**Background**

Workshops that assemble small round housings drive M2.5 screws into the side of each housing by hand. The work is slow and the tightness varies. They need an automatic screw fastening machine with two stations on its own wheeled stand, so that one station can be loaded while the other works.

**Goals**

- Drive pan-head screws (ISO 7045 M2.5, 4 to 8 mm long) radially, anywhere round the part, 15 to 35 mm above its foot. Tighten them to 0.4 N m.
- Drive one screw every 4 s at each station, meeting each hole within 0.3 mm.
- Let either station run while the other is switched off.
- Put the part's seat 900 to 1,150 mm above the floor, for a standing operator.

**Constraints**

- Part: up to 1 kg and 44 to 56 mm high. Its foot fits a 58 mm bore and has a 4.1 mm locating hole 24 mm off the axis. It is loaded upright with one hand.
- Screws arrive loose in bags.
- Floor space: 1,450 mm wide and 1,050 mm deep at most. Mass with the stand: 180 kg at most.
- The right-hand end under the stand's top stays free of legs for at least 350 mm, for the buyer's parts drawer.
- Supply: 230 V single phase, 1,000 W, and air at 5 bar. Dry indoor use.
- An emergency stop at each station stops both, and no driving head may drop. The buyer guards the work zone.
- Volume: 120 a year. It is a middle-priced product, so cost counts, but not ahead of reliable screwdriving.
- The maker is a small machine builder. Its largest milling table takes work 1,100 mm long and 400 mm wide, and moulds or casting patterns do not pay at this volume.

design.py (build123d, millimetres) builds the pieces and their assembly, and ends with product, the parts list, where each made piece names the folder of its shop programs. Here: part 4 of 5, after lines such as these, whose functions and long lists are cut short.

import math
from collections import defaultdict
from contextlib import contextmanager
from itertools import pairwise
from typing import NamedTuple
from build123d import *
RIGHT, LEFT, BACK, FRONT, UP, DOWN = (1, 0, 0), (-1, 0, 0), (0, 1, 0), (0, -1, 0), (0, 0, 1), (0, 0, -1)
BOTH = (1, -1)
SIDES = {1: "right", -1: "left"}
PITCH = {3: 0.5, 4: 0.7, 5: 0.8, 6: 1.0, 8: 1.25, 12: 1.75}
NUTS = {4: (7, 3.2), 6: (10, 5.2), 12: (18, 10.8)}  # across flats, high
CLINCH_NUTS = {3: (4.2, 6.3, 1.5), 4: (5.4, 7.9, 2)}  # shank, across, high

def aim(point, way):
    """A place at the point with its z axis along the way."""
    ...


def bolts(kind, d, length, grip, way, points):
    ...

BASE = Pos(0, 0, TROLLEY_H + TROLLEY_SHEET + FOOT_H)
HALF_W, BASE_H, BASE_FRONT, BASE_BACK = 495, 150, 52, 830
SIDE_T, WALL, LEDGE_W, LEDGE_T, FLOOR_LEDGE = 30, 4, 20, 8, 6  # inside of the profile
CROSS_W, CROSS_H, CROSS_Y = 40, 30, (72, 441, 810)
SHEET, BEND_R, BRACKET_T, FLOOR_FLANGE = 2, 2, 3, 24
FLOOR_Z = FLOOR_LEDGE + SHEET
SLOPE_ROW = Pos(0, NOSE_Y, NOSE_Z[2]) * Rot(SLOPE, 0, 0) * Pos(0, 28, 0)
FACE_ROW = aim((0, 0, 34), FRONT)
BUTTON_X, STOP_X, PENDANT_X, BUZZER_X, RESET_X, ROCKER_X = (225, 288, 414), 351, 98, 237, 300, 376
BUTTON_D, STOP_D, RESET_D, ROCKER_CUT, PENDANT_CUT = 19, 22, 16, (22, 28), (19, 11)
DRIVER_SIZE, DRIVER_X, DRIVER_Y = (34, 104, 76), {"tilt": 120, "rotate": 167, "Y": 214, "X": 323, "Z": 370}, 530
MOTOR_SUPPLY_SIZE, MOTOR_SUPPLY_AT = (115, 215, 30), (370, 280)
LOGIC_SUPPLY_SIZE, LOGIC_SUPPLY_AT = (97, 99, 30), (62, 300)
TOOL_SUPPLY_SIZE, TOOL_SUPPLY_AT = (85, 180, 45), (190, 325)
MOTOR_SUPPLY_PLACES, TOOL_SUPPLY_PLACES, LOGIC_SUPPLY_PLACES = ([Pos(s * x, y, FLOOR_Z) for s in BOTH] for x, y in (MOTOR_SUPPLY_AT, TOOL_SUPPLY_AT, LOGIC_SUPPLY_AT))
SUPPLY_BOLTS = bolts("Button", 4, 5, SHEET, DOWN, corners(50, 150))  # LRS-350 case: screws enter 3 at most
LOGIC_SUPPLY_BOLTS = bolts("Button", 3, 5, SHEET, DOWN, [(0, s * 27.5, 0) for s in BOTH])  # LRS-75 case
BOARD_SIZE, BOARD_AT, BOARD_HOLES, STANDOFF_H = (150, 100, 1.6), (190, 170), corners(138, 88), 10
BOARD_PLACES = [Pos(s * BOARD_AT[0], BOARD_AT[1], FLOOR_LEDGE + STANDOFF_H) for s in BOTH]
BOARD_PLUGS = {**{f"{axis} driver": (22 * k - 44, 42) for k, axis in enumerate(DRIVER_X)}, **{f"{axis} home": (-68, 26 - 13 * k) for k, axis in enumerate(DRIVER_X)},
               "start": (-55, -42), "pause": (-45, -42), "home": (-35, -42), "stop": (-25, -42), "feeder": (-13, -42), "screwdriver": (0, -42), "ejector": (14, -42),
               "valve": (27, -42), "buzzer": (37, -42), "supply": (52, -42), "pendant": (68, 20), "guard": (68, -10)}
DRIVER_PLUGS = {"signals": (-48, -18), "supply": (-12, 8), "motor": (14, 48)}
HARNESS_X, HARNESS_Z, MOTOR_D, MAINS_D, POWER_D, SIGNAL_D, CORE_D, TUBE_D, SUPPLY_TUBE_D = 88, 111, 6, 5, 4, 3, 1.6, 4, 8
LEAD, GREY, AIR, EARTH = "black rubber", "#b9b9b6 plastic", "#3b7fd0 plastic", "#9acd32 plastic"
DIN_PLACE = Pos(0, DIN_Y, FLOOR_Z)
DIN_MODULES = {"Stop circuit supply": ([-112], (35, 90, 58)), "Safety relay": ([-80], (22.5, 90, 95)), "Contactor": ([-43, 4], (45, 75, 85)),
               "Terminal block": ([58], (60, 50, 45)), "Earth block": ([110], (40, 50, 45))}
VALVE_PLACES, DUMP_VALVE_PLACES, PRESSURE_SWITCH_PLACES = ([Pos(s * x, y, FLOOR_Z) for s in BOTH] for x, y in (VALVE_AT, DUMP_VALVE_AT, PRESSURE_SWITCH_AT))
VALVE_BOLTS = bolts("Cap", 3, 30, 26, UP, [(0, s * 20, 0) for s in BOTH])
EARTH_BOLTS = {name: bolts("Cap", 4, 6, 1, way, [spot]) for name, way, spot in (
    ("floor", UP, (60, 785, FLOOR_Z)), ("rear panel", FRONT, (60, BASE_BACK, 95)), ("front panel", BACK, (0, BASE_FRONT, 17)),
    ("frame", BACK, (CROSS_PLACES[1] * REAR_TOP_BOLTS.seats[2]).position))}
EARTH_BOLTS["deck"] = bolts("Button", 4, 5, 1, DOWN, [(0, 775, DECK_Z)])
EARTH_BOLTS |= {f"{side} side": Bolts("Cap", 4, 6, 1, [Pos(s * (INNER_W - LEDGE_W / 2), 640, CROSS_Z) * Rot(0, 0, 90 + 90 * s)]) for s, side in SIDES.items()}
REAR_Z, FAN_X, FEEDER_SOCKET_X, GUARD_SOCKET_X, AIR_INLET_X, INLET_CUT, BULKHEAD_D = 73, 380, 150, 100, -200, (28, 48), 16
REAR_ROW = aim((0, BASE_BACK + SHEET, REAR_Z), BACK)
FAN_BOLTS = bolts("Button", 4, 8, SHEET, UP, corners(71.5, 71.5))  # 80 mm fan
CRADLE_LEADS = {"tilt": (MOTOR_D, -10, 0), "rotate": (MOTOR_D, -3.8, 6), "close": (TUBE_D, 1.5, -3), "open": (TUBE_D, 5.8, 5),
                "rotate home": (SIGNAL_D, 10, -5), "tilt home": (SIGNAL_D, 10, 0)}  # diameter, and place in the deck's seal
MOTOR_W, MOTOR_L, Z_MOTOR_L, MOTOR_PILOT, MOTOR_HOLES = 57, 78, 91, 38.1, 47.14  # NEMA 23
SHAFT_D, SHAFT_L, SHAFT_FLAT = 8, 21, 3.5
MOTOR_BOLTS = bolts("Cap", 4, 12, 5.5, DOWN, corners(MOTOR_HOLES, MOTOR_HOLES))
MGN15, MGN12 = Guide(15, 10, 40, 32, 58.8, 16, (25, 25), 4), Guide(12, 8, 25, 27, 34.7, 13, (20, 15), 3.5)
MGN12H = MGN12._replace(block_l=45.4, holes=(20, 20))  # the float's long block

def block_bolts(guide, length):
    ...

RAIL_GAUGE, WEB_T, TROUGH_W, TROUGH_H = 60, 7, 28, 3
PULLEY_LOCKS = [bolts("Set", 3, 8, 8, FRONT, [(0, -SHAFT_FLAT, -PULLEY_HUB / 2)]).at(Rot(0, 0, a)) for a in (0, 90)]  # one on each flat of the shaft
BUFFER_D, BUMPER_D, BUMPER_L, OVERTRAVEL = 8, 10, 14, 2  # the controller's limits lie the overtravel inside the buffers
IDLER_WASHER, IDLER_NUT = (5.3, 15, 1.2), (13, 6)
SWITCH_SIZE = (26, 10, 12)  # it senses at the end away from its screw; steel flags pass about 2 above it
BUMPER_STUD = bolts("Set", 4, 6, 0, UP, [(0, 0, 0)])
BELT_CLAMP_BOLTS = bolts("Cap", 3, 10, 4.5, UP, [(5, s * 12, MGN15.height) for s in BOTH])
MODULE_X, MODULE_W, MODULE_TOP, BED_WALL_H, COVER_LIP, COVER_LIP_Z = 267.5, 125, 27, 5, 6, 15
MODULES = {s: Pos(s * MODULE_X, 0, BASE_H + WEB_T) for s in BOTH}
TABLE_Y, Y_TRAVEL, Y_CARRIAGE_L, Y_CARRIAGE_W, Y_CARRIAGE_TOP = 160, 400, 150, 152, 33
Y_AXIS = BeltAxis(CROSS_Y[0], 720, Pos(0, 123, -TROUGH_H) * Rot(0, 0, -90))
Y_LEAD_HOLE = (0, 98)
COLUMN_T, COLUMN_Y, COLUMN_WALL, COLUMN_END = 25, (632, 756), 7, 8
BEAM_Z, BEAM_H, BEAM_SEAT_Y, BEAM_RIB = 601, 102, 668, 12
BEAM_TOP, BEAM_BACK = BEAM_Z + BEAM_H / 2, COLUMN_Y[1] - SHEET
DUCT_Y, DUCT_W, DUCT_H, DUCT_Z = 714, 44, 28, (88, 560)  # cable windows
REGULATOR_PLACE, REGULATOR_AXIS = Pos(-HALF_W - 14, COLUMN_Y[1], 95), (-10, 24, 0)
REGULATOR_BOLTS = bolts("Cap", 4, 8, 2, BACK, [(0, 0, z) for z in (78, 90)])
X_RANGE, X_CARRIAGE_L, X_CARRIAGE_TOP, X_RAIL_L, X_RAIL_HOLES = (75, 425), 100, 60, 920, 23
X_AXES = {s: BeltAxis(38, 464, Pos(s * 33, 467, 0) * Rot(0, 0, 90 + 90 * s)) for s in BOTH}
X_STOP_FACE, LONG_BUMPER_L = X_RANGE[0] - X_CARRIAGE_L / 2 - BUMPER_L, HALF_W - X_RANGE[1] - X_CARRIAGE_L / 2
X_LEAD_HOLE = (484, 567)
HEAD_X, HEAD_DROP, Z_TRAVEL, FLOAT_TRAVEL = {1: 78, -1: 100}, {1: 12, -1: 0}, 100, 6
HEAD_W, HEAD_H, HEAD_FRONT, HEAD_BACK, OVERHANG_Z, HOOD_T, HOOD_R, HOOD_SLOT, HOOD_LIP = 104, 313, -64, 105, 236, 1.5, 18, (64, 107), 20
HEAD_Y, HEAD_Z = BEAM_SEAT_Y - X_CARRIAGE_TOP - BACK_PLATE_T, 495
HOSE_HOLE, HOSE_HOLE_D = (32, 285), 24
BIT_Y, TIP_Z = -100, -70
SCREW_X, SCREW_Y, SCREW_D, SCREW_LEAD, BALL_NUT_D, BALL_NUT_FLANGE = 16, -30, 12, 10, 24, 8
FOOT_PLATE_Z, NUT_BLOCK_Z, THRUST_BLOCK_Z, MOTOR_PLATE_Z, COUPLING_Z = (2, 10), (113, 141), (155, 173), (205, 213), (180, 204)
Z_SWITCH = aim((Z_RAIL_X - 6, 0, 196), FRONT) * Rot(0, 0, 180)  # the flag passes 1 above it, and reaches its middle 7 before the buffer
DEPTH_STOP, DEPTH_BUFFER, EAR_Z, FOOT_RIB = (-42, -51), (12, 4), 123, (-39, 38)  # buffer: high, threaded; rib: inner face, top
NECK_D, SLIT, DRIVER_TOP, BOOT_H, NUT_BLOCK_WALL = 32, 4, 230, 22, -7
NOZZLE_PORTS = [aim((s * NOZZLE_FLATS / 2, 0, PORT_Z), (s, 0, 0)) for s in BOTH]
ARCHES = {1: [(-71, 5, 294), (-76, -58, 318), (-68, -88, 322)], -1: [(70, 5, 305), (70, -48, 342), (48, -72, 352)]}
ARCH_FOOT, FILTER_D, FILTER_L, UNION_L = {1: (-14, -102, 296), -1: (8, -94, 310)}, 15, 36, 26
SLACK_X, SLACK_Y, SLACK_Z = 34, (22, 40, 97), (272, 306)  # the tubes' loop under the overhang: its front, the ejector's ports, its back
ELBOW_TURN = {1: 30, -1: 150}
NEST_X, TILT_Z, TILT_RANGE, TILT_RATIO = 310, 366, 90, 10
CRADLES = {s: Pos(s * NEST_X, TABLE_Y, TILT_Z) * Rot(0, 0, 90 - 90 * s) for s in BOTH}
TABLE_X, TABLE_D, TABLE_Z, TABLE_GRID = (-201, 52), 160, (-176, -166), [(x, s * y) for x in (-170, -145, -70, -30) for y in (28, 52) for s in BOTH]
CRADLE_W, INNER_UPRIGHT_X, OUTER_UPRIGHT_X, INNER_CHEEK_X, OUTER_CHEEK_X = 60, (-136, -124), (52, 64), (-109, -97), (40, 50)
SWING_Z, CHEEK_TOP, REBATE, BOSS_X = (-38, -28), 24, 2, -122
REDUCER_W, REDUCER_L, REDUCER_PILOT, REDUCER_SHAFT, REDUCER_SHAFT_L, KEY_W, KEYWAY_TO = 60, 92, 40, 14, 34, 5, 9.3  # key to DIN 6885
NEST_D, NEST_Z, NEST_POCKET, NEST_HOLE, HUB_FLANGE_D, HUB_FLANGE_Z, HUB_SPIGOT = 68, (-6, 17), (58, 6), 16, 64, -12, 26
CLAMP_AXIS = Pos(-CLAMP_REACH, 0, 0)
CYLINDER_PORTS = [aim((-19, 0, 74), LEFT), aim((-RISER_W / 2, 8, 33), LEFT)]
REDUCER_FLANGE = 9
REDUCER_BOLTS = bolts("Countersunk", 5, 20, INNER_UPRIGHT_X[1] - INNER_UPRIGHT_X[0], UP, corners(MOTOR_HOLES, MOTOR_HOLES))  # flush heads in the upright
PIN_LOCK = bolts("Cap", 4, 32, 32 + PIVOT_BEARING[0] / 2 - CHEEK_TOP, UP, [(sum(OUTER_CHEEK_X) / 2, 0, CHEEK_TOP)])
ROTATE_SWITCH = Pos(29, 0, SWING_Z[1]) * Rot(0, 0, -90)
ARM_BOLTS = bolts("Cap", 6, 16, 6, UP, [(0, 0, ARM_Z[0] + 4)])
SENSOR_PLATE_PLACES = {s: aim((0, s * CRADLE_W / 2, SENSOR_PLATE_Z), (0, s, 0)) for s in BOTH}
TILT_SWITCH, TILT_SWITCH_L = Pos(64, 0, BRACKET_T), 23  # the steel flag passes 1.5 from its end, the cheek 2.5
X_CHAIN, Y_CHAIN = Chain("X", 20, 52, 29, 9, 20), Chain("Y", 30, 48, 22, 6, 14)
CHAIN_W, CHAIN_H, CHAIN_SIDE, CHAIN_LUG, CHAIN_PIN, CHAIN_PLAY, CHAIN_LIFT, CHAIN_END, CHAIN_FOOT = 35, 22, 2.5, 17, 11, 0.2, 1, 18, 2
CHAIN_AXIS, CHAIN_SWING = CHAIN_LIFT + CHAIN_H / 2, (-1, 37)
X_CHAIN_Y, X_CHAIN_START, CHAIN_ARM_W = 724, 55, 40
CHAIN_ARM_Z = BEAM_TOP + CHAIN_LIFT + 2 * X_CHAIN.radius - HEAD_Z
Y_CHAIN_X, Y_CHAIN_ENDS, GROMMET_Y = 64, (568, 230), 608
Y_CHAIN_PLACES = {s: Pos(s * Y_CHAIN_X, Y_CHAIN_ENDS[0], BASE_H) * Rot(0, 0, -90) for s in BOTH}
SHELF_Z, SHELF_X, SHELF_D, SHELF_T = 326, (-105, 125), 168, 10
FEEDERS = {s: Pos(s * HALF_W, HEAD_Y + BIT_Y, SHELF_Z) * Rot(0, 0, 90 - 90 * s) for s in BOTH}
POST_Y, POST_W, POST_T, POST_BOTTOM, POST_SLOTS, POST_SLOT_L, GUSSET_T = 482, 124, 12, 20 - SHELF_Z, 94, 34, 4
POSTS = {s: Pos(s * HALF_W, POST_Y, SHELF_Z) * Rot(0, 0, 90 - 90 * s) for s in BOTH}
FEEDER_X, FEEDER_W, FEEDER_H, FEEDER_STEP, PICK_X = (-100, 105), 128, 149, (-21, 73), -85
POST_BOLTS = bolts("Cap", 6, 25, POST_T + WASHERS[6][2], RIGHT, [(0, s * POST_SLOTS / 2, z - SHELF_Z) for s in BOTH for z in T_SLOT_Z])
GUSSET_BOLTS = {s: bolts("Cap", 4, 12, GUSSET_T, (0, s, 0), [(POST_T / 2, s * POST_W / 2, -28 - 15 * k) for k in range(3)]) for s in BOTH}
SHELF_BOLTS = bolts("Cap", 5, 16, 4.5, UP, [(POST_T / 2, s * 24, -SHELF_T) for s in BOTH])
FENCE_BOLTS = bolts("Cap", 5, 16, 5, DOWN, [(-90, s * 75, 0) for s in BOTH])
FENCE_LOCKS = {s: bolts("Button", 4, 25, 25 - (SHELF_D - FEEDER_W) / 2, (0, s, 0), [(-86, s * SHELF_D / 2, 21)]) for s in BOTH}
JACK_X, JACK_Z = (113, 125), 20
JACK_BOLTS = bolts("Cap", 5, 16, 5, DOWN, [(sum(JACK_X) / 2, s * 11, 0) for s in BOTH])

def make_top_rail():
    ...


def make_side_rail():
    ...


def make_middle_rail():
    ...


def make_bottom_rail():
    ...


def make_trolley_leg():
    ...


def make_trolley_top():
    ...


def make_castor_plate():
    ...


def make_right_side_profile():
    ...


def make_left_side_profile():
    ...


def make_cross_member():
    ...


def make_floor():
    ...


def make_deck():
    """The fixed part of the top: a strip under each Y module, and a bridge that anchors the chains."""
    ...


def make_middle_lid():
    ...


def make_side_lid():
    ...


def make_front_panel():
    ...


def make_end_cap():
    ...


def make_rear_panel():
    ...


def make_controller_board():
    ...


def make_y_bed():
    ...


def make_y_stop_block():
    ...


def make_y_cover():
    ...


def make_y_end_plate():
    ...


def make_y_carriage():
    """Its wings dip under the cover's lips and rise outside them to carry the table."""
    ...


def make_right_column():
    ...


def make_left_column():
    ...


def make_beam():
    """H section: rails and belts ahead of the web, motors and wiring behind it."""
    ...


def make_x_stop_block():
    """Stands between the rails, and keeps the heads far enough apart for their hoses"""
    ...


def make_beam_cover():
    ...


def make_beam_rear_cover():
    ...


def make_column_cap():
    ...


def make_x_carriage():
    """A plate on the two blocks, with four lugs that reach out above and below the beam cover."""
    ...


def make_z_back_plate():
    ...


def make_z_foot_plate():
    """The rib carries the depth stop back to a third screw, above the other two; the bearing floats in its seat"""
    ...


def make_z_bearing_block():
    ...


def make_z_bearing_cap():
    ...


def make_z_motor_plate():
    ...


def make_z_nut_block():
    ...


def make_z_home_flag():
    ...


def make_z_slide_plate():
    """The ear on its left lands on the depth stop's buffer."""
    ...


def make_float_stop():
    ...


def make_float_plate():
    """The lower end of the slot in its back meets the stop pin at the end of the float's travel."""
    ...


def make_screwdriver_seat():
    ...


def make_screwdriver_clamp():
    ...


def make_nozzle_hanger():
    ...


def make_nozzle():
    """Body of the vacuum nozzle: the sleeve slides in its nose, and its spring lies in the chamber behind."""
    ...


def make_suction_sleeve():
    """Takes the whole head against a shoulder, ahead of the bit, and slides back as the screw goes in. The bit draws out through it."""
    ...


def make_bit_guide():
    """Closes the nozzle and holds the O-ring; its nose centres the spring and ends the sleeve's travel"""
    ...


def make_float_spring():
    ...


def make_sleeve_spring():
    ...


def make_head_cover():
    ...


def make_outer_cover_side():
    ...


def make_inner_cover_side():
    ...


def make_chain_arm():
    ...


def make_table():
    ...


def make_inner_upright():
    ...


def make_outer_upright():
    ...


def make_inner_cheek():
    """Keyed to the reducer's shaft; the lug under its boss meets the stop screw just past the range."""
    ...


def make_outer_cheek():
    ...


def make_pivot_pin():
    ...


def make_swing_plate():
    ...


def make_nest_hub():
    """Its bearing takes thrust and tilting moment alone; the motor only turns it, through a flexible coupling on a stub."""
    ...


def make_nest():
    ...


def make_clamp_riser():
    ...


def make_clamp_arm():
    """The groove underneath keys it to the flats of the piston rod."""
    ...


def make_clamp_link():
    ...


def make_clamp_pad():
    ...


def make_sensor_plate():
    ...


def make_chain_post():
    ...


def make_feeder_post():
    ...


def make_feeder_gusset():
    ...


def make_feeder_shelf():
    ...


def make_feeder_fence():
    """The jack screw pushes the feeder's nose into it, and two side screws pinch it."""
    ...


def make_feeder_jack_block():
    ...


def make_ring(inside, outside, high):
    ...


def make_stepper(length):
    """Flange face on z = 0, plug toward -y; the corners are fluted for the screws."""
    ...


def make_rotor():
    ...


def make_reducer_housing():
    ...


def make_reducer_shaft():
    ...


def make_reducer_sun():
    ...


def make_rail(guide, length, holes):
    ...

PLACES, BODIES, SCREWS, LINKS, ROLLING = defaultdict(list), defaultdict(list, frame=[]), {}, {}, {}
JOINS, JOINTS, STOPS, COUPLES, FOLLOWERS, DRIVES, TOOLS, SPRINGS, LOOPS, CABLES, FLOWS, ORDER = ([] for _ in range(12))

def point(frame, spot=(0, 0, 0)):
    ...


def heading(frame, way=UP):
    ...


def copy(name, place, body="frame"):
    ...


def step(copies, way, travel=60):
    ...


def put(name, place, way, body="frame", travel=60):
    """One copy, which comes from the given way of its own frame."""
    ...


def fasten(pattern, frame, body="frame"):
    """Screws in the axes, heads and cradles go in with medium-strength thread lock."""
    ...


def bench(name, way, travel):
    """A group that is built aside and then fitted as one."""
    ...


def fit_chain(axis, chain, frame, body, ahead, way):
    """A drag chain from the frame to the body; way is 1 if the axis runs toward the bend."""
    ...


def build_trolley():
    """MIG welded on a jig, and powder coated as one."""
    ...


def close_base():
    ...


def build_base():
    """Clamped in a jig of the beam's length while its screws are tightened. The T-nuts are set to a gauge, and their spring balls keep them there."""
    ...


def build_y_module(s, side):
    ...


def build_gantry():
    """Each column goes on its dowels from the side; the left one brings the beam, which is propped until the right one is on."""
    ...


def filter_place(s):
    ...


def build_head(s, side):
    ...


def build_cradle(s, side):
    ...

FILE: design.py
def build_feeder(s):
    post, frame = BASE * POSTS[s], BASE * FEEDERS[s]
    with bench(f"{SIDES[s]} feeder bracket", (s, 0, 0), 150):
        put("Feeder post", post, UP)
        for k in BOTH:
            put("Feeder gusset", post * Pos(0, k * (POST_W + GUSSET_T) / 2 - GUSSET_T / 2, 0), (0, k, 0))
            fasten(GUSSET_BOLTS[k], post)
        for name, pattern in (("Feeder shelf", SHELF_BOLTS), ("Feeder fence", FENCE_BOLTS), ("Feeder jack block", JACK_BOLTS)):
            put(name, frame, UP)
            fasten(pattern, frame)
    step([copy("Washer M6", post * place * Pos(0, 0, POST_T)) for place in POST_BOLTS.seats], (s, 0, 0))
    fasten(POST_BOLTS, post)
    step([copy("Feeder body", frame), copy("Feeder lid", frame * Pos(40, 0, FEEDER_H - 2)), copy("Feeder sensor", frame * Pos(PICK_X - 4, -s * 30, FEEDER_STEP[1])),
          *[copy("Feeder side", frame * Pos(0, k * (FEEDER_W / 2 - 1) - 1, 0)) for k in BOTH]], UP)
    put("Nut M6", frame * aim((JACK_X[1], 0, JACK_Z), RIGHT), UP)
    fasten(bolts("Cap", 6, 30, 30, RIGHT, [(FEEDER_X[1], 0, JACK_Z)]), frame)
    for lock in FENCE_LOCKS.values():
        fasten(lock, frame)


def build_robot():
    build_trolley()
    with bench("base", UP, 60):
        build_base()
    for s, side in SIDES.items():
        build_y_module(s, side)
    for s, side in SIDES.items():
        build_cradle(s, side)
    build_gantry()
    step([copy("Filter regulator", BASE * REGULATOR_PLACE), copy("Filter bowl", BASE * REGULATOR_PLACE * Pos(REGULATOR_AXIS))], BACK)
    fasten(REGULATOR_BOLTS, BASE * REGULATOR_PLACE)
    for s, side in SIDES.items():
        build_head(s, side)
        build_feeder(s)
    close_base()
    for s, side in SIDES.items():
        fit_chain(f"{side} Y", Y_CHAIN, BASE * Y_CHAIN_PLACES[s], f"{side} table", Y_CHAIN_ENDS[0] - Y_CHAIN_ENDS[1], -1)


# ================================================================ cables and tubes
def run(d, *spots, body="frame", frame=BASE):
    """Stations along straight legs, with the corners rounded to four diameters where there is room."""
    spots = [Vector(spot) for spot in spots]
    legs = [b - a for a, b in pairwise(spots)]
    wanted = [0, *(4 * d * math.tan(math.radians(a.get_angle(b)) / 2) for a, b in pairwise(legs)), 0]
    room = [min(1, (leg.length - 0.2) / (sum(ends) or 1)) for leg, ends in zip(legs, pairwise(wanted))]
    marks = [(spots[0], legs[0])]
    for k in range(1, len(legs)):
        reach = wanted[k] * min(room[k - 1], room[k])
        marks += [(spots[k] - legs[k - 1].normalized() * reach, legs[k - 1]), (spots[k] + legs[k].normalized() * reach, legs[k])] * (reach > 0.2)
    return [[body, point(frame, spot), heading(frame, way.normalized())] for spot, way in (*marks, (spots[-1], legs[-1]))]


def droop(*spots, body="frame", frame=BASE):
    """Stations of a free-hanging length; the first and the last spot only steer its ends."""
    spots = [Vector(spot) for spot in spots]
    ways = [(b - a).normalized() for a, b in pairwise(spots)]
    return [[body, point(frame, spot), heading(frame, (a + b).normalized())] for spot, (a, b) in zip(spots[1:], pairwise(ways))]


def lane(axis, across, up=0):
    return [[body, point(place, (0, across, up)), heading(place, RIGHT)] for body, place in LINKS[axis][1:-1]]


def cable(d, finish, *lengths):
    CABLES.append({"d": d, "finish": finish, "through": [station for length in lengths for station in length]})


def sided(s, *spots):
    return [(s * x, y, z) for x, y, z in spots]


def riser(x, y, z):
    """From a terminal that looks up to the level of the harness."""
    return [(x, y, z), (x, y, max(HARNESS_Z, z + 22))]


def from_panel(place, depth, across=0):
    start, out = (point(place, (across, 0, -depth - more)) for more in (0, 16))
    return [start, out, (out[0], 80, 80), (out[0], 105, HARNESS_Z)] if out[1] < CROSS_Y[1] else [start, (out[0], 786, out[2]), (out[0], 772, HARNESS_Z)]


def board_plug(s, name):
    return riser(*point(BOARD_PLACES[s < 0], (*BOARD_PLUGS[name], BOARD_SIZE[2] + 2)))


def driver_plug(s, axis, name):
    return riser(s * DRIVER_X[axis], DRIVER_Y + sum(DRIVER_PLUGS[name]) / 2, FLOOR_Z + DRIVER_SIZE[2] + 8)


def supply_terminal(place, size, across):
    return riser(*point(place, (across, size[1] / 2 - 6, size[2] - 10)))


def rail_terminal(name, across, end=-1, which=0):
    spots, (_, depth, height) = DIN_MODULES[name]
    return riser(*point(DIN_PLACE, (spots[which] + across, end * (depth / 2 - 5), height - 15)))


def harness(s, start, end):
    """Joins two risers through the loom that runs from front to back on that side."""
    x, (a, b) = s * (HARNESS_X + 3 * (len(CABLES) % 7)), (start[-1], end[-1])
    loom = [(x, y, HARNESS_Z) for u, y, _ in (a, b) if abs(u - x) > 45 and abs(a[1] - b[1]) > 60]
    return [*start, *loom, *reversed(end)]


def wire(s, d, finish, start, end):
    cable(d, finish, run(d, *harness(s, start, end)))


def twin(s, start, end):
    """A red and a black core side by side."""
    for k, finish in zip(BOTH, ("red plastic", LEAD)):
        wire(s, CORE_D, finish, *([(x + 1.25 * k, y, z) for x, y, z in way] for way in (start, end)))


def up_the_column(s, y):
    """From the beam's rear chamber down to the harness."""
    x, (low, high) = HALF_W + COLUMN_T - WALL - 4, DUCT_Z
    return sided(s, (x, y, high + 3), (x, y, low - 4), (420, y, low - 4), (380, y - 50, HARNESS_Z))


def wire_base(s):
    motors, tool, logic = ((lambda across, place=places[s < 0], size=size: supply_terminal(place, size, across)) for places, size in
                           ((MOTOR_SUPPLY_PLACES, MOTOR_SUPPLY_SIZE), (TOOL_SUPPLY_PLACES, TOOL_SUPPLY_SIZE), (LOGIC_SUPPLY_PLACES, LOGIC_SUPPLY_SIZE)))
    valve, dump, gauge = ((lambda y, z=VALVE_BOLTS.grip, place=places[s < 0]: riser(*point(place, (0, y, z)))) for places in (VALVE_PLACES, DUMP_VALVE_PLACES, PRESSURE_SWITCH_PLACES))
    rocker = Pos(s * ROCKER_X, 0, 0) * FACE_ROW
    wire(s, MAINS_D, LEAD, rail_terminal("Terminal block", 12 * s), from_panel(rocker, 22, -4))
    cable(MAINS_D, LEAD, run(MAINS_D, *from_panel(rocker, 22, 2), *reversed(logic(s * 38))))
    wire(s, MAINS_D, LEAD, from_panel(rocker, 22, 7), rail_terminal("Contactor", 8 * s))
    cable(MAINS_D, LEAD, run(MAINS_D, *rail_terminal("Contactor", 8 * s, 1), *reversed(rail_terminal("Contactor", 8 * s, 1, 1))))
    wire(s, MAINS_D, LEAD, rail_terminal("Contactor", 8 * s, -1, 1), motors(s * 45))
    cable(MAINS_D, LEAD, run(MAINS_D, *motors(s * 35), *reversed(tool(s * 22))))
    for k, axis in enumerate(DRIVER_X):
        cable(POWER_D, "red plastic", run(POWER_D, *motors(s * (12 * k - 45)), *reversed(driver_plug(s, axis, "supply"))))
        wire(s, SIGNAL_D, GREY, board_plug(s, f"{axis} driver"), driver_plug(s, axis, "signals"))
    panel_parts = [(name, x, SLOPE_ROW, 26) for name, x in zip(("start", "pause", "home"), BUTTON_X)]
    for name, x, row, depth in (*panel_parts, ("buzzer", BUZZER_X, FACE_ROW, 22), ("pendant", PENDANT_X, FACE_ROW, 10)):
        plug = board_plug(s, name)[0]
        cable(SIGNAL_D, GREY, run(SIGNAL_D, plug, (*plug[:2], 70), *reversed(from_panel(Pos(s * x, 0, 0) * row, depth)[:3])))
    wire(s, SIGNAL_D, "yellow plastic", rail_terminal("Safety relay", 8 * s), from_panel(Pos(s * STOP_X, 0, 0) * SLOPE_ROW, 38))
    wire(s, SIGNAL_D, "yellow plastic", rail_terminal("Safety relay", 3 * s), from_panel(Pos(s * RESET_X, 0, 0) * FACE_ROW, 22))
    wire(s, SIGNAL_D, "yellow plastic", rail_terminal("Contactor", 18, -1, s > 0), gauge(12))
    wire(s, SIGNAL_D, "yellow plastic", gauge(6), board_plug(s, "stop"))
    wire(s, POWER_D, "blue plastic", logic(s * 10), board_plug(s, "supply"))
    wire(s, SIGNAL_D, "blue plastic", logic(-s * 10), rail_terminal("Safety relay", 6 * s))
    wire(s, SIGNAL_D, "blue plastic", rail_terminal("Safety relay", 8 * s, 1), [(x, y + 9, z) for x, y, z in driver_plug(s, "Z", "signals")])
    twin(s, rail_terminal("Safety relay", 6 * s, 1), dump(37, 24))
    twin(s, logic(-s * 28), sided(s, (FAN_X - 30, BASE_BACK - 25, REAR_Z + 35), (FAN_X - 30, 772, REAR_Z + 35)))
    twin(s, board_plug(s, "valve"), valve(37, 24))
    wire(s, SIGNAL_D, GREY, board_plug(s, "screwdriver"), tool(0))
    wire(s, SIGNAL_D, GREY, board_plug(s, "feeder"), from_panel(Pos(s * FEEDER_SOCKET_X, 0, 0) * REAR_ROW, 18))
    wire(s, TUBE_D, AIR, from_panel(Pos(AIR_INLET_X, 0, -2.2) * REAR_ROW, 24, 2.2 * s), dump(12))
    for start, end in ((dump(-12), valve(12)), (dump(4), gauge(-14))):
        cable(TUBE_D, AIR, run(TUBE_D, *start, *reversed(end)))
    plug_y, socket = HEAD_Y + BIT_Y - s * 40, BASE_BACK + SHEET + 6
    cable(MAINS_D, LEAD, run(MAINS_D, *sided(s, (HALF_W + FEEDER_X[1] + 14, plug_y, SHELF_Z + 30), (640, plug_y, SHELF_Z + 30), (636, plug_y, 300), (580, 575, 290),
                                             (535, 790, 200), (370, 805, 192), (200, 797, 190), (FEEDER_SOCKET_X, socket + 25, 170),
                                             (FEEDER_SOCKET_X, socket + 25, REAR_Z), (FEEDER_SOCKET_X, socket, REAR_Z))))


def wire_axes(s):
    """The X and Y motors and their home switches, which all stand still."""
    plug, low = MOTOR_W / 2 + 6, BASE_H + 10 - MOTOR_L
    cable(MOTOR_D, LEAD, run(MOTOR_D, *driver_plug(s, "Y", "motor"), *sided(s, (DRIVER_X["Y"], 610, 114), (MODULE_X, 655, low), (MODULE_X, Y_AXIS.motor - plug, low))))
    switch = [point(MODULES[s], spot) for spot in (point(Y_AXIS.switch, (SWITCH_SIZE[0] / 2, 0, 8)), (*Y_LEAD_HOLE, 8 - TROUGH_H), (*Y_LEAD_HOLE, -65))]
    socket = board_plug(s, "Y home")[0]
    cable(SIGNAL_D, LEAD, run(SIGNAL_D, *switch, (*socket[:2], switch[-1][2]), socket))
    under, back, motor = DUCT_Z[1] + 3, BEAM_SEAT_Y + WEB_T + MOTOR_L - 10, X_AXES[s].motor
    to_motor = sided(s, (motor - plug, back, BEAM_Z), (395, back, BEAM_Z), (395, 704, under))
    cable(MOTOR_D, LEAD, run(MOTOR_D, *to_motor, *up_the_column(s, 704), *reversed(driver_plug(s, "X", "motor"))))
    (x, z), face = X_LEAD_HOLE, BEAM_SEAT_Y - SWITCH_SIZE[2] + 2
    wire(s, SIGNAL_D, LEAD, board_plug(s, "X home"), sided(s, (472, face, z), (x, face, z), (x, 698, z - 2)) + up_the_column(s, 698))


def wire_cradle(s, side):
    table, swing, frame, valve = f"{side} table", f"{side} swing frame", BASE * CRADLES[s], VALVE_PLACES[s < 0]
    low = BASE_H + CHAIN_AXIS
    high = low + 2 * Y_CHAIN.radius

    def to_table(lead, start, *onward, up=0):
        d, across, back = CRADLE_LEADS[lead]
        x, y = Y_CHAIN_X + across, GROMMET_Y + s * back
        entry = sided(s, (x, Y_CHAIN_ENDS[0], low + up), (x, y, low + up + 5), (x, y, HARNESS_Z + 3))
        return (run(d, *harness(s, start, entry)) + lane(f"{side} Y", s * across, up) +
                run(d, *sided(s, (x, Y_CHAIN_ENDS[1], high - up), (x, Y_CHAIN_ENDS[1] + 36, high - up), *onward), body=table))

    def slack(k):
        """The loop behind the inner upright that a quarter turn of the swing frame draws out."""
        return [(150, 302 - 6 * k, 222 + 4 * k), (205, 298 - 6 * k, 218 + 6 * k)]

    plug, rear = MOTOR_W / 2 + 6, NEST_X + INNER_UPRIGHT_X[0] - REDUCER_L - MOTOR_L + 10
    cable(MOTOR_D, LEAD, to_table("tilt", driver_plug(s, "tilt", "motor"), (100, 255, 280), (rear, TABLE_Y, 312), (rear, TABLE_Y, TILT_Z - plug)))
    level = TILT_Z + SWING_Z[0] + 10 - MOTOR_L
    cable(MOTOR_D, LEAD, to_table("rotate", driver_plug(s, "rotate", "motor"), *slack(0)),
          run(MOTOR_D, *sided(s, (245, 215, 285), (NEST_X, TABLE_Y + plug + 32, level), (NEST_X, TABLE_Y + plug, level)), body=swing))
    for k, (lead, port) in enumerate(zip(("close", "open"), CYLINDER_PORTS)):
        x, y, z = point(CRADLES[s] * CLAMP_AXIS * port * Rot(0, 0, -90 * s), (0, 14, 9))
        start = riser(*point(valve, (0, -10 * k, VALVE_BOLTS.grip)))
        cable(TUBE_D, LEAD, to_table(lead, start, *slack(1 + k)),
              run(TUBE_D, (x, 205 - 4.3 * k, 330), (x, 205 - 4.3 * k, z), (x, y, z), body=swing))
    loop = [(215, 250, 255), (205, 205, 262), (207, 140, 288), (190, 108, 272), (205, 102, 243), (245, 100, 236), (283, 100, 252), (315, 106, 295), (337, 118, 336), (339, 147, 345)] if s > 0 else \
           [(205, 280, 236), (240, 255, 255), (270, 228, 275), (315, 218, 305), (337, 202, 336), (339, 173, 345)]
    cable(SIGNAL_D, LEAD, to_table("rotate home", board_plug(s, "rotate home"), *slack(3), up=-2), droop(*sided(s, *loop), body=swing),
          [[swing, point(frame * ROTATE_SWITCH, (SWITCH_SIZE[0] / 2, 0, 4)), heading(frame * ROTATE_SWITCH, LEFT)]])
    x, y, z = point(CRADLES[1] * SENSOR_PLATE_PLACES[1] * TILT_SWITCH, (9, SWITCH_SIZE[1] / 2, 4))
    flat = TILT_Z + TABLE_Z[1] + 2
    cable(SIGNAL_D, LEAD, to_table("tilt home", board_plug(s, "tilt home"), (120, 255, 240), (160, 234, flat), (345, 234, flat), (x, y, flat + 8), (x, y, z), up=2))


def wire_head(s, side):
    body, carried, head = f"{side} head", f"{side} float", BASE * Pos(s * HEAD_X[s], HEAD_Y, HEAD_Z)
    slide, low, high = head * Pos(0, 0, -HEAD_DROP[s]), BEAM_TOP + CHAIN_AXIS, CHAIN_ARM_Z + CHAIN_H / 2

    def to_head(d, start, across, turn, *onward):
        y = X_CHAIN_Y + across
        entry = sided(s, (X_CHAIN_START, y, low), (18, y, low), (18, y, DUCT_Z[1] + 3)) + up_the_column(s, y)
        way = [*start, *reversed(entry)] if d == MOTOR_D else harness(s, start, entry)
        return run(d, *way) + lane(f"{side} X", s * across) + run(d, (0, y - HEAD_Y, high), (-s * turn, y - HEAD_Y, high), *onward, body=body, frame=head)

    plug = MOTOR_PLATE_Z[1] + Z_MOTOR_L - 10
    over = [(36.5, 60, 299), (-36.5, 50, 297), (-36.5, 12, 289), (-36.5, 0, 289)] if s < 0 else [(-36.5, 0, high)]  # the left head's leads cross over the ejector
    cable(MOTOR_D, LEAD, to_head(MOTOR_D, driver_plug(s, "Z", "motor"), -10.5, 36.5, *over, (-42, SCREW_Y, plug), (SCREW_X - MOTOR_W / 2 - 6, SCREW_Y, plug)))
    over = [(25, 48, 294), (-30, 42, 294)] * (s < 0)
    cable(SIGNAL_D, LEAD, to_head(SIGNAL_D, board_plug(s, "Z home"), 8, 25, *over, (-30, -4, 280), point(Z_SWITCH, (2, -SWITCH_SIZE[1] / 2, 4))))
    cable(SIGNAL_D, GREY, to_head(SIGNAL_D, board_plug(s, "ejector"), 4.5, 22, *sided(-s, (22, 87, high), (8, 87, high))))
    cable(TUBE_D, AIR, to_head(TUBE_D, from_panel(Pos(AIR_INLET_X, 0, 2.2) * REAR_ROW, 24, 2.2 * s), -5, 27, *sided(-s, (27, 62, high - 3), (9, 62, high - 3))))
    (y, z), wall, cartridge = HOSE_HOLE, HEAD_W / 2 + 2, head * filter_place(s)

    def arch(aside, lift):
        """Over the cover's edge and past the filter, beside the suction tube."""
        shift, (first, second, third) = Pos(0, aside, lift), ARCHES[s]
        return (droop((first[0], 30, z), first, second, third, body=body, frame=Pos(0, 0, 0.75 * lift) * head) +
                [[body, point(shift * cartridge, (0, 0, along)), heading(cartridge)] for along in (0, FILTER_L)])

    def slack(aside):
        """From the ejector's outer side, back, up and over it: a loop that pays a whole Z stroke out through the open grommet."""
        x, (front, ports, back), (under, over) = SLACK_X + aside, SLACK_Y, SLACK_Z
        return run(TUBE_D, *sided(s, (9, ports - aside, under), (x, ports - aside, under), (x, back, under), (x, back, over), (x, front - aside, over),
                                  (-10 - 2 * aside, front - aside, over), (-40, y - 4, z - 1.5 + aside), (-wall, y - 4, z - 1.5 + aside)), body=body, frame=head)

    cable(MAINS_D, GREY, to_head(MAINS_D, supply_terminal(TOOL_SUPPLY_PLACES[s < 0], TOOL_SUPPLY_SIZE, -s * 22), 0, 31, *sided(-s, (31, y + 3, z), (wall, y + 3, z))),
          arch(0, -15), run(MAINS_D, (0, BIT_Y, DRIVER_TOP + BOOT_H + 8), (0, BIT_Y, DRIVER_TOP + BOOT_H), body=carried, frame=slide))
    for k, port in zip(BOTH, NOZZLE_PORTS):  # the line to the vacuum switch, and suction
        elbow, side_by_side = Pos(0, BIT_Y, 0) * port * Rot(0, 0, ELBOW_TURN[k]), 2.2 * k * s
        down = [(side_by_side, BIT_Y - 8, 265), (side_by_side, BIT_Y - 21, 218), (2.2 * k, BIT_Y - 26 - k, 105), (6 * k, BIT_Y - 35, 40)]
        cable(TUBE_D, "clear", slack(2.2 * k), arch(-5, 11) if k > 0 else arch(0, 0),
              run(TUBE_D, *down, point(elbow, (0, 30, 9)), point(elbow, (0, 14, 9)), body=carried, frame=slide))


def wire_earth():
    lugs = {name: [point(pattern.seats[0], (x, 0, 2.5)) for x in (19, 39)] for name, pattern in EARTH_BOLTS.items()}
    cable(SIGNAL_D, EARTH, run(SIGNAL_D, *from_panel(REAR_ROW, 22, 8)[:2], (*lugs["floor"][1][:2], 50), *reversed(lugs["floor"])))
    for name, terminal, *way in (("floor", (15, 1), (125, 785, 30), (125, 780, HARNESS_Z)), ("rear panel", (0, 1), (105, 775, HARNESS_Z)),
                                 ("deck", (-15, 1), (80, 760, 135)), ("front panel", (-15, -1), (39, 62, 70), (39, 105, HARNESS_Z)),
                                 ("frame", (5, -1), (140, 500, 134), (115, 660, 134)), ("right side", (15, -1), (330, 640, 130), (150, 660, 130)),
                                 ("left side", (-5, -1), (-330, 640, 130), (70, 660, 130))):
        cable(SIGNAL_D, EARTH, run(SIGNAL_D, *lugs[name], *way, *reversed(rail_terminal("Earth block", *terminal))))


def wire_robot():
    wire_earth()
    outlet, behind = point(REGULATOR_PLACE * aim(REGULATOR_AXIS, BACK), (0, 0, 40)), BASE_BACK + 48
    cable(SUPPLY_TUBE_D, AIR, run(SUPPLY_TUBE_D, outlet, (outlet[0], behind, outlet[2]), (AIR_INLET_X, behind, REAR_Z), point(REAR_ROW, (AIR_INLET_X, 0, 10))))
    for d, finish, start, end in ((MAINS_D, LEAD, from_panel(REAR_ROW, 22), rail_terminal("Terminal block", 20, 1)),
                                  (SIGNAL_D, EARTH, rail_terminal("Earth block", 8, 1), rail_terminal("Terminal block", 25)),
                                  (MAINS_D, LEAD, rail_terminal("Terminal block", 0, 1), rail_terminal("Stop circuit supply", 0, 1)),
                                  (SIGNAL_D, "blue plastic", rail_terminal("Stop circuit supply", 0), rail_terminal("Safety relay", 0))):
        cable(d, finish, run(d, *start, *reversed(end)))
    for which, across in enumerate((-2, 2)):  # coil and mirror contact of each contactor
        cable(SIGNAL_D, "yellow plastic", run(SIGNAL_D, *rail_terminal("Safety relay", across, 1), *reversed(rail_terminal("Contactor", -17, 1, which))))
    for s, side in SIDES.items():
        wire_base(s)
        wire_axes(s)
        wire_cradle(s, side)
        wire_head(s, side)
    for s in BOTH:  # the buyer's guard switches
        wire(s, SIGNAL_D, GREY, board_plug(s, "guard"), from_panel(Pos(s * GUARD_SOCKET_X, 0, 0) * REAR_ROW, 18))


# ================================================================ parts list
def made(material, finish, *names):
    return {name: {"folder": name.lower().replace(" ", "_"), "material": material, "finish": finish} for name in names}


def bought(name, material, finish, grams, *threads):
    return {"bought": name, "material": material, "finish": finish, "grams": grams, **({"threads": list(threads)} if threads else {})}


def thread(male, d, z0, z1, pitch=None, place=Pos()):
    return {"male": male, "d": d, "pitch": pitch or PITCH[d], "from": point(place, (0, 0, z0)), "to": point(place, (0, 0, z1))}


def tapped(pattern):
    return [thread(False, pattern.d, 0, pattern.grip - pattern.length - 2 * PITCH[pattern.d], place=place) for place in pattern.seats]


def block_threads(guide):
    return [thread(False, 3, 0, -guide.hole_depth, place=place) for place in block_bolts(guide, 8).seats]


STEPPER = "NEMA 23 stepper motor 57 x 78, 2 N m, 4 A, 8 mm shaft with two flats"
Z_STEPPER = "NEMA 23 stepper motor 57 x 91, 0.9 N m, 3 A, with 24 V power-off brake 1 N m"
REDUCER = "planetary reducer 60 mm, 10:1, 6 N m rated, 12 N m peak, 15 arcmin, with clamp hub and tapped flange"
GUIDE_15, GUIDE_12, GUIDE_12H = "MGN15H profile rail guide", "MGN12C profile rail guide", "MGN12H profile rail guide"
BALL_SCREW = "ball screw 1210 with flanged nut, ends machined"
THRUST_PAIR = "angular contact ball bearing pair 708A DF, 8 x 22 x 14"
CROSSED_ROLLERS = "thin crossed roller bearing 30 x 41 x 5"
IDLER = "idler pulley for HTD 3M x 15 on two ball bearings"
SCREWDRIVER = "electric screwdriver 30 V 120 W, gear motor with clutch, 0.3 to 1.6 N m, 1000 rpm, with 4 mm PH1 bit"
CYLINDER = "pneumatic swing clamp cylinder, bore 32, stroke 30 (15 swinging, 15 straight), one left and one right hand"
FEEDER = "rotary screw feeder M1 to M5, 24 V 10 W, with ready sensor"
CASTOR, LEVELLER, BASE_FOOT = "swivel castor 62 with brake", "levelling foot M12 x 160", "machine foot 40, M8"
ROCKER, PENDANT, KNOB = "rocker switch KCD4, two poles, 250 V 16 A", "D-sub DE-9 socket", "knob screw M4 x 32"
REGULATOR = "air filter regulator G1/4, 0.5 to 8.5 bar, with built-in gauge, bracket, inlet coupling and push-in outlet"
DRAG_CHAIN = "cable drag chain 18 x 30 with end brackets"
BLACK, STEEL, SILVER = "#1c1c1e paint", "steel", "aluminium"

PIECES = {
    **made("mild steel S235", "white paint", "Top rail", "Side rail", "Middle rail", "Bottom rail", "Trolley leg", "Trolley top", "Castor plate"),
    **made("aluminium 6063-T6", SILVER, "Right side profile", "Left side profile", "Front panel", "Y bed", "Y cover", "Right column", "Left column", "Beam", "Beam cover"),
    **made("aluminium 5052-H32", SILVER, "Deck", "Middle lid", "Side lid", "End cap", "Rear panel", "Beam rear cover", "Column cap", "Feeder gusset"),
    **made("galvanised steel DX51D", "zinc steel", "Floor", "Z home flag"),
    **made("stainless steel 304", "stainless steel", "Y end plate", "Z bearing cap", "Chain arm", "Chain post", "Sensor plate"),
    **made("steel DC01", "#a3a3a8 paint", "Head cover", "Outer cover side", "Inner cover side"),
    **made("aluminium 6061-T6", SILVER, "Cross member", "Y carriage", "X carriage", "Y stop block", "X stop block", "Z back plate", "Z foot plate", "Z bearing block", "Z motor plate",
           "Z nut block", "Z slide plate", "Float stop", "Float plate", "Screwdriver seat", "Screwdriver clamp", "Nozzle hanger", "Table", "Inner upright",
           "Outer upright", "Inner cheek", "Outer cheek", "Swing plate", "Clamp riser", "Clamp link", "Feeder post", "Feeder shelf", "Feeder fence", "Feeder jack block"),
    **made("stainless steel 303", "stainless steel", "Suction sleeve", "Pivot pin", "Nest hub"),
    **made("brass C360", "nickel", "Nozzle"),
    **made("phosphor bronze", "bronze", "Bit guide"),
    **made("steel C45", "blackened steel", "Clamp arm"),
    **made("acetal (POM)", "#e6e3a3 plastic", "Nest"),
    **made("acrylic", "clear", "Clamp pad"),
    **made("spring steel", STEEL, "Float spring", "Sleeve spring"),
    **made("FR4", "green", "Controller board"),
    "Stepper motor": bought(STEPPER, STEEL, BLACK, 900),
    "Stepper rotor": bought(STEPPER, STEEL, STEEL, 250),
    "Z motor": bought(Z_STEPPER, STEEL, BLACK, 880),
    "Z motor rotor": bought(Z_STEPPER, STEEL, STEEL, 250),
    "Reducer housing": bought(REDUCER, SILVER, BLACK, 450, *tapped(MOTOR_BOLTS.at(Pos(0, 0, -REDUCER_L))),
                              *[thread(False, REDUCER_BOLTS.d, 0, -REDUCER_FLANGE, place=place) for place in REDUCER_BOLTS.seats]),
    "Reducer ring gear": bought(REDUCER, STEEL, "#c9b088 paint", 150),
    "Reducer output shaft": bought(REDUCER, STEEL, STEEL, 180),
    "Reducer sun shaft": bought(REDUCER, STEEL, STEEL, 60),
    "X rail": bought(GUIDE_15, STEEL, STEEL, 970),
    "Y rail": bought(GUIDE_15, STEEL, STEEL, 590),
    "MGN15H block": bought(GUIDE_15, STEEL, STEEL, 92, *block_threads(MGN15)),
    "Z rail": bought(GUIDE_12, STEEL, STEEL, 113),
    "MGN12C block": bought(GUIDE_12, STEEL, STEEL, 34, *block_threads(MGN12)),
    "Float rail": bought(GUIDE_12H, STEEL, STEEL, 43),
    "MGN12H block": bought(GUIDE_12H, STEEL, STEEL, 54, *block_threads(MGN12H)),
    "Pulley": bought("steel timing pulley HTD 3M, 20 teeth, bore 8, with hub", STEEL, STEEL, 40,
                     *[thread(False, lock.d, 0.5, 8.4, place=lock.seats[0]) for lock in PULLEY_LOCKS]),
    "Idler": bought(IDLER, SILVER, SILVER, 14),
    "Idler sleeve": bought(IDLER, STEEL, STEEL, 5),
    "Idler washer": bought("large washer ISO 7093 M5", STEEL, "zinc steel", 1.5),
    "Idler nut": bought("square slot nut M5, 13 x 13 x 6", STEEL, "zinc steel", 7, thread(False, 5, 0, -IDLER_NUT[1])),
    "X belt": bought("open timing belt HTD 3M x 15, steel cord, 912 long", "TPU", "black rubber", 36),
    "Y belt": bought("open timing belt HTD 3M x 15, steel cord, 1356 long", "TPU", "black rubber", 52),

    "Belt clamp": bought("toothed belt end clamp for HTD 3M x 15", SILVER, SILVER, 20, *tapped(BELT_CLAMP_BOLTS)),
    "Depth buffer": bought("urethane buffer 8 x 12 with M4 socket", "TPU", "black rubber", 2, thread(False, 4, 0, DEPTH_BUFFER[1])),
    **{name: bought(f"urethane buffer {BUMPER_D} x {length:g}, 90 Shore A, with M4 stud", "TPU", "black rubber", 3, thread(True, BUMPER_STUD.d, 0, -BUMPER_STUD.length))
       for name, length in (("End buffer", BUMPER_L), ("Column buffer", LONG_BUMPER_L))},
    "Home switch": bought("inductive home switch 24 V NPN, top sensing, range 4 mm", "PBT-GF30", "black plastic", 12),
    "Tilt home switch": bought("inductive home switch 24 V NPN, end sensing, range 4 mm", "PBT-GF30", "black plastic", 12),
    "Ball screw": bought(BALL_SCREW, STEEL, STEEL, 145, thread(True, SHAFT_D, THRUST_BLOCK_Z[1] - 1, COUPLING_Z[0], 1)),
    "Ball nut": bought(BALL_SCREW, STEEL, STEEL, 130),
    "Bearing lock nut": bought("bearing lock nut M8 x 1", STEEL, "blackened steel", 4, thread(False, SHAFT_D, 0, 6.5, 1)),
    "Coupling": bought("flexible clamp coupling 20 x 24, bores 8, 3 N m", SILVER, SILVER, 17),
    **{f"Thrust bearing {ring} ring": bought(THRUST_PAIR, STEEL, STEEL, grams) for ring, grams in (("inner", 8), ("outer", 16))},
    **{f"Hub bearing {ring} ring": bought(CROSSED_ROLLERS, STEEL, STEEL, grams) for ring, grams in (("inner", 7), ("outer", 14))},
    **{f"{name} bearing {ring} ring": {"bought": f"BEARING {size}"} for name, size in (("Foot", 698), ("Pivot", 6000), ("Pad", 626)) for ring in ("inner", "outer")},
    "X chain link": bought(DRAG_CHAIN, "PA6-GF30", "black plastic", 5),
    "Y chain link": bought(DRAG_CHAIN, "PA6-GF30", "black plastic", 8),
    "X chain tail": bought(DRAG_CHAIN, "PA6-GF30", "black plastic", 50),
    "Y chain tail": bought(DRAG_CHAIN, "PA6-GF30", "black plastic", 54),
    "Moving chain bracket": bought(DRAG_CHAIN, "PA6-GF30", "black plastic", 6),
    "Screwdriver body": bought(SCREWDRIVER, "ABS", "#5a1420 plastic", 380),
    "Screwdriver plug": bought(SCREWDRIVER, "PVC", GREY, 8),
    "Screwdriver nose": bought(SCREWDRIVER, SILVER, SILVER, 120),
    "Screwdriver spindle": bought(SCREWDRIVER, STEEL, STEEL, 40),
    "O-ring": {"bought": "ORING 4x1", "material": "rubber NBR"},
    "Elbow fitting": bought("swivel push-in elbow M5 for 4 mm tube", "PBT-GF30", "black plastic", 4, thread(True, 5, 0, -3.5)),
    "Speed controller": bought("meter-out speed controller, swivel elbow M5 for 4 mm tube", "brass", "nickel", 8, thread(True, 5, 0, -3.5)),
    "Cable tie": bought("cable tie 2.5 x 100", "PA6", "white plastic", 0.2),
    "Clamp cylinder": bought(CYLINDER, SILVER, SILVER, 180, *[thread(False, 5, 0, -5, place=port) for port in CYLINDER_PORTS]),
    "Clamp piston rod": bought(CYLINDER, STEEL, "blackened steel", 110, *tapped(ARM_BOLTS)),
    "Clamp piston": bought(CYLINDER, SILVER, SILVER, 10),
    **{f"{side.title()} clamp cam": bought(CYLINDER, STEEL, STEEL, 18) for side in SIDES.values()},
    "Knob": bought(KNOB, "PA6", "#dfe39a plastic", 2),
    "Knob stud": bought(KNOB, STEEL, STEEL, 3, thread(True, PIN_LOCK.d, 0, -PIN_LOCK.length)),
    "Clamp valve": bought("5/2 solenoid valve M5, 24 V 2.5 W", SILVER, SILVER, 110),
    "Dump valve": bought("3/2 solenoid valve M5, normally closed and exhausting, 24 V 2.5 W", SILVER, SILVER, 100),
    "Pressure switch": bought("air pressure switch, closes at 4 bar, 24 V 1 A", SILVER, SILVER, 50),
    "Vacuum ejector": bought("vacuum ejector -88 kPa with vacuum switch and solenoid valve 24 V 1 W", "PBT-GF30", "grey plastic", 80),
    "Vacuum filter": bought("in-line vacuum filter with push-in ends for 4 mm tube", "PC", "#9a9a9c plastic", 6),
    "Tube union": bought("straight push-in union for 4 mm tube", "PBT-GF30", "black plastic", 2),
    "Filter regulator": bought(REGULATOR, SILVER, BLACK, 260, thread(False, 30, -24, -16, 1.5, Pos(REGULATOR_AXIS))),
    "Filter bowl": bought(REGULATOR, "PC", "clear", 25, thread(True, 30, -24, -18, 1.5)),
    "Air bulkhead": bought("bulkhead push-in distributor, 8 mm to four 4 mm tubes", "brass", "nickel", 35, thread(True, BULKHEAD_D, 0, -14, 1)),
    "Feeder body": bought(FEEDER, "stainless steel", "stainless steel", 2500),
    "Feeder side": bought(FEEDER, STEEL, BLACK, 350),
    "Feeder lid": bought(FEEDER, "PC", "#c9b2b0 plastic", 17),
    "Feeder sensor": bought(FEEDER, "ABS", "#1f4f9f plastic", 3),
    "Stepper driver": bought("microstepping driver, 24 to 50 V, 5.6 A peak, with alarm and brake outputs", SILVER, BLACK, 280),
    "Motor supply": bought("enclosed power supply 230 V to 48 V 7.3 A 350 W", SILVER, SILVER, 760, *tapped(SUPPLY_BOLTS)),
    "Logic supply": bought("enclosed power supply 230 V to 24 V 3.2 A 75 W", SILVER, SILVER, 250, *tapped(LOGIC_SUPPLY_BOLTS)),
    "Stop circuit supply": bought("power supply 230 V to 24 V 1.5 A 36 W, with DIN rail clip", "PC V0", "grey plastic", 120),
    "Screwdriver supply": bought("screwdriver power supply 230 V to 30 V 7 A 210 W, with start input and torque signal", "ABS V0", "black plastic", 700, *tapped(SUPPLY_BOLTS)),
    "DIN rail": bought("DIN rail TS35 x 7.5, 300 long", STEEL, "zinc steel", 105),
    "Safety relay": bought("two-channel safety relay 24 V 2 W, three contacts, monitored reset, with DIN rail clip", "PA6 V0", "yellow plastic", 190),
    "Contactor": bought("four-pole contactor 230 V 12 A AC-3, coil 24 V 4 W, with mirror contact, NO auxiliary contact and DIN rail clip", "PA6 V0", "grey plastic", 330),
    "Terminal block": bought("terminal block 12 ways 400 V 24 A, with DIN rail clip", "PA6 V0", "grey plastic", 110),
    "Earth block": bought("protective earth terminal block 8 ways, with DIN rail clip", "PA6 V0", EARTH, 90),
    "Earth lug": bought("toothed earth ring terminal M4", "phosphor bronze", "tin", 1),  # its teeth cut through the anodising
    "Fan": bought("fan 80 x 25, 24 V 2 W", "PBT-GF30", "black plastic", 80, *tapped(FAN_BOLTS)),
    "Mains inlet": bought("IEC 60320 C14 mains inlet 250 V 10 A with fuse T6.3 A and two-pole switch, snap-in", "PA6 V0", "black plastic", 30),
    "Mains switch": bought(ROCKER, "PA6 V0", "black plastic", 12),
    "Mains switch rocker": bought(ROCKER, "PC", "#9c1a1a plastic", 2),
    "Emergency stop button": bought("emergency stop mushroom button 22 mm, two NC contacts, 24 V 3 A", "PA6", "#b01e28 plastic", 45, thread(True, STOP_D, 0, -14, 1)),
    "Stop collar": bought("guard collar for 22 mm stop button", "PC", "#f08a14 plastic", 12),
    "Push button": bought("metal push button 19 mm, 24 V 2 A", "stainless steel", "stainless steel", 18, thread(True, BUTTON_D, 0, -14, 1)),
    "Buzzer": bought("metal panel buzzer 19 mm, 24 V 0.5 W", "stainless steel", "stainless steel", 18, thread(True, BUTTON_D, 0, -14, 1)),
    "Reset button": bought("push button 16 mm, 24 V 2 A", "PA6", "#7c1820 plastic", 8, thread(True, RESET_D, 0, -14, 1)),
    "Feeder socket": bought("GX16 panel socket, 4 poles, 5 A", "zinc", "nickel", 14, thread(True, BULKHEAD_D, 0, -14, 1)),
    "Guard socket": bought("GX16 panel socket, 2 poles, 5 A", "zinc", "nickel", 14, thread(True, BULKHEAD_D, 0, -14, 1)),
    "Pendant socket": bought(PENDANT, STEEL, "nickel", 6),
    "Pendant socket insert": bought(PENDANT, "PBT-GF30", "#2a66a8 plastic", 2),
    **{f"Panel nut M{d}": bought(f"panel nut M{d} x 1", "brass", "nickel", 3, thread(False, d, 0, 3, 1)) for d in (RESET_D, BUTTON_D, STOP_D)},
    "Deck grommet": bought("slit sealing grommet for six leads and a 34 mm hole, IP54", "rubber EPDM", "black rubber", 6),
    "Lead grommet": bought("open grommet for an 8 mm hole", "rubber EPDM", "black rubber", 0.5),
    "Hose grommet": bought("open grommet for a 24 mm hole", "rubber EPDM", "black rubber", 2),
    "Duct grommet": bought("grommet strip for a 4 mm wall, 134 long", "rubber EPDM", "black rubber", 2),
    "Beam grommet": bought("grommet strip for a 4 mm wall, 226 long", "rubber EPDM", "black rubber", 3),
    "Castor fork": bought(CASTOR, STEEL, "zinc steel", 380),
    "Castor wheel": bought(CASTOR, "PA6", "#d9c39a plastic", 95),
    "Leveller stud": bought(LEVELLER, STEEL, "zinc steel", 170, thread(True, 12, 38, 200)),
    "Leveller pad": bought(LEVELLER, "PA6-GF30", "black plastic", 70),
    "Base foot": bought(BASE_FOOT, STEEL, "chrome", 70, thread(True, 8, 0, 12)),
    "Base foot pad": bought(BASE_FOOT, "rubber NBR", "black rubber", 9),
    "Weld nut M12": bought("hexagon weld nut DIN 929 M12", "mild steel S235", "white paint", 14, thread(False, 12, 0, NUTS[12][1])),
    "T-nut": bought("T-slot nut M6, slot 8, with spring ball", STEEL, "zinc steel", 14, thread(False, 6, -1, -10)),
    "Standoff": {"bought": f"STANDOFF M3x{STANDOFF_H}"},
    **{f"Nut M{d}": {"bought": f"ISO4032 M{d}"} for d in NUTS},
    **{f"Clinch nut M{d}": {"bought": f"CLINCH M{d}"} for d in CLINCH_NUTS},
    "Washer M4": bought("large washer ISO 7093 M4", STEEL, "zinc steel", 0.8),
    "Washer M6": {"bought": "ISO7089 M6"},
    **{f"Dowel {size}": {"bought": f"ISO2338 {size}"} for size in ("4x12", "4x28", "6x12", "8x20", "8x24")},
}
PIECES["Z foot plate"]["threads"] = [thread(False, 4, *FOOT_PLATE_Z, place=Pos(*DEPTH_STOP, 0))]
PIECES["Feeder jack block"]["threads"] = [thread(False, 6, *JACK_X, place=aim((0, 0, JACK_Z), RIGHT))]


POSE = defaultdict(float)


def stations(seconds, x=None, z=None, **moves):
    """A move of both stations, x from the middle of the machine, z down from the top, in steps so short that the chains roll and the clamps swing with it."""
    goal = {f"{side} {name}": value for side in SIDES.values() for name, value in moves.items()}
    goal.update({f"{side} X": x - HEAD_X[s] for s, side in SIDES.items() if x is not None})
    goal.update({f"{side} Z": HEAD_DROP[s] - z for s, side in SIDES.items() if z is not None})
    chains = [name for name in ROLLING if name in goal]
    strides = dict.fromkeys(chains, 15) | {name: 0.5 for name in goal if name.endswith("clamp")}
    count = max([math.ceil(abs(goal[name] - POSE[name]) / stride) for name, stride in strides.items()], default=1)
    for left in range(count, 0, -1):
        move = {name: round(POSE[name] + (value - POSE[name]) / left, 3) for name, value in goal.items()}
        POSE.update(move)
        for name in chains:
            move.update(ROLLING[name](move[name]))
        yield {"move": move, "seconds": round(seconds / count, 3), "steady": count > 1}


def drive_screw(turns):
    """The sleeve lands on the side of the part and slides back, until the bit bears on the screw and lifts the float."""
    landing = HEAD_Z + TIP_Z - TILT_Z - NEST_POCKET[0] / 2
    yield from stations(0.5, x=NEST_X)
    yield from stations(0.3, z=landing)
    yield from stations(0.5, z=landing + 5.5, sleeve=3.5, float=2, spindle=360 * turns)
    yield from stations(0.3, z=OVERTRAVEL, sleeve=0, float=0)


def copies(name, piece):
    return [place * piece for place in PLACES[name]]


if __name__ == "__main__":
    build_robot()
    wire_robot()
    assembly = Compound(children=[
        *copies("Top rail", make_top_rail()),  # Top rail
        *copies("Side rail", make_side_rail()),  # Side rail
        *copies("Middle rail", make_middle_rail()),  # Middle rail
        *copies("Bottom rail", make_bottom_rail()),  # Bottom rail
        *copies("Trolley leg", make_trolley_leg()),  # Trolley leg
        *copies("Trolley top", make_trolley_top()),  # Trolley top
        *copies("Castor plate", make_castor_plate()),  # Castor plate
        *copies("Right side profile", make_right_side_profile()),  # Right side profile
        *copies("Left side profile", make_left_side_profile()),  # Left side profile
        *copies("Front panel", make_front_panel()),  # Front panel
        *copies("Y bed", make_y_bed()),  # Y bed
        *copies("Y cover", make_y_cover()),  # Y cover
        *copies("Right column", make_right_column()),  # Right column
        *copies("Left column", make_left_column()),  # Left column
        *copies("Beam", make_beam()),  # Beam
        *copies("Beam cover", make_beam_cover()),  # Beam cover
        *copies("Deck", make_deck()),  # Deck
        *copies("Middle lid", make_middle_lid()),  # Middle lid
        *copies("Side lid", make_side_lid()),  # Side lid
        *copies("End cap", make_end_cap()),  # End cap
        *copies("Rear panel", make_rear_panel()),  # Rear panel
        *copies("Beam rear cover", make_beam_rear_cover()),  # Beam rear cover
        *copies("Column cap", make_column_cap()),  # Column cap
        *copies("Feeder gusset", make_feeder_gusset()),  # Feeder gusset
        *copies("Floor", make_floor()),  # Floor
        *copies("Z home flag", make_z_home_flag()),  # Z home flag
        *copies("Y end plate", make_y_end_plate()),  # Y end plate
        *copies("Z bearing cap", make_z_bearing_cap()),  # Z bearing cap
        *copies("Chain arm", make_chain_arm()),  # Chain arm
        *copies("Chain post", make_chain_post()),  # Chain post
        *copies("Sensor plate", make_sensor_plate()),  # Sensor plate
        *copies("Head cover", make_head_cover()),  # Head cover
        *copies("Outer cover side", make_outer_cover_side()),  # Outer cover side
        *copies("Inner cover side", make_inner_cover_side()),  # Inner cover side
        *copies("Cross member", make_cross_member()),  # Cross member
        *copies("Y carriage", make_y_carriage()),  # Y carriage
        *copies("X carriage", make_x_carriage()),  # X carriage
        *copies("Y stop block", make_y_stop_block()),  # Y stop block
        *copies("X stop block", make_x_stop_block()),  # X stop block
        *copies("Z back plate", make_z_back_plate()),  # Z back plate
        *copies("Z foot plate", make_z_foot_plate()),  # Z foot plate
        *copies("Z bearing block", make_z_bearing_block()),  # Z bearing block
        *copies("Z motor plate", make_z_motor_plate()),  # Z motor plate
        *copies("Z nut block", make_z_nut_block()),  # Z nut block
        *copies("Z slide plate", make_z_slide_plate()),  # Z slide plate
        *copies("Float stop", make_float_stop()),  # Float stop
        *copies("Float plate", make_float_plate()),  # Float plate
        *copies("Screwdriver seat", make_screwdriver_seat()),  # Screwdriver seat
        *copies("Screwdriver clamp", make_screwdriver_clamp()),  # Screwdriver clamp
        *copies("Nozzle hanger", make_nozzle_hanger()),  # Nozzle hanger
        *copies("Table", make_table()),  # Table
        *copies("Inner upright", make_inner_upright()),  # Inner upright
        *copies("Outer upright", make_outer_upright()),  # Outer upright
        *copies("Inner cheek", make_inner_cheek()),  # Inner cheek
        *copies("Outer cheek", make_outer_cheek()),  # Outer cheek
        *copies("Swing plate", make_swing_plate()),  # Swing plate
        *copies("Clamp riser", make_clamp_riser()),  # Clamp riser
        *copies("Clamp link", make_clamp_link()),  # Clamp link
        *copies("Feeder post", make_feeder_post()),  # Feeder post
        *copies("Feeder shelf", make_feeder_shelf()),  # Feeder shelf
        *copies("Feeder fence", make_feeder_fence()),  # Feeder fence
        *copies("Feeder jack block", make_feeder_jack_block()),  # Feeder jack block
        *copies("Nozzle", make_nozzle()),  # Nozzle
        *copies("Suction sleeve", make_suction_sleeve()),  # Suction sleeve
        *copies("Bit guide", make_bit_guide()),  # Bit guide
        *copies("Pivot pin", make_pivot_pin()),  # Pivot pin
        *copies("Nest hub", make_nest_hub()),  # Nest hub
        *copies("Clamp arm", make_clamp_arm()),  # Clamp arm
        *copies("Nest", make_nest()),  # Nest
        *copies("Clamp pad", make_clamp_pad()),  # Clamp pad
        *copies("Float spring", make_float_spring()),  # Float spring
        *copies("Sleeve spring", make_sleeve_spring()),  # Sleeve spring
        *copies("Controller board", make_controller_board()),  # Controller board
        *copies("Stepper motor", make_stepper(MOTOR_L)),  # Stepper motor
        *copies("Stepper rotor", make_rotor()),  # Stepper rotor
        *copies("Z motor", make_stepper(Z_MOTOR_L)),  # Z motor
        *copies("Z motor rotor", make_rotor()),  # Z motor rotor
        *copies("Reducer housing", make_reducer_housing()),  # Reducer housing
        *copies("Reducer ring gear", make_ring(48, 58, 21)),  # Reducer ring gear
        *copies("Reducer output shaft", make_reducer_shaft()),  # Reducer output shaft
        *copies("Reducer sun shaft", make_reducer_sun()),  # Reducer sun shaft
        *copies("X rail", make_rail(MGN15, X_RAIL_L, X_RAIL_HOLES)),  # X rail
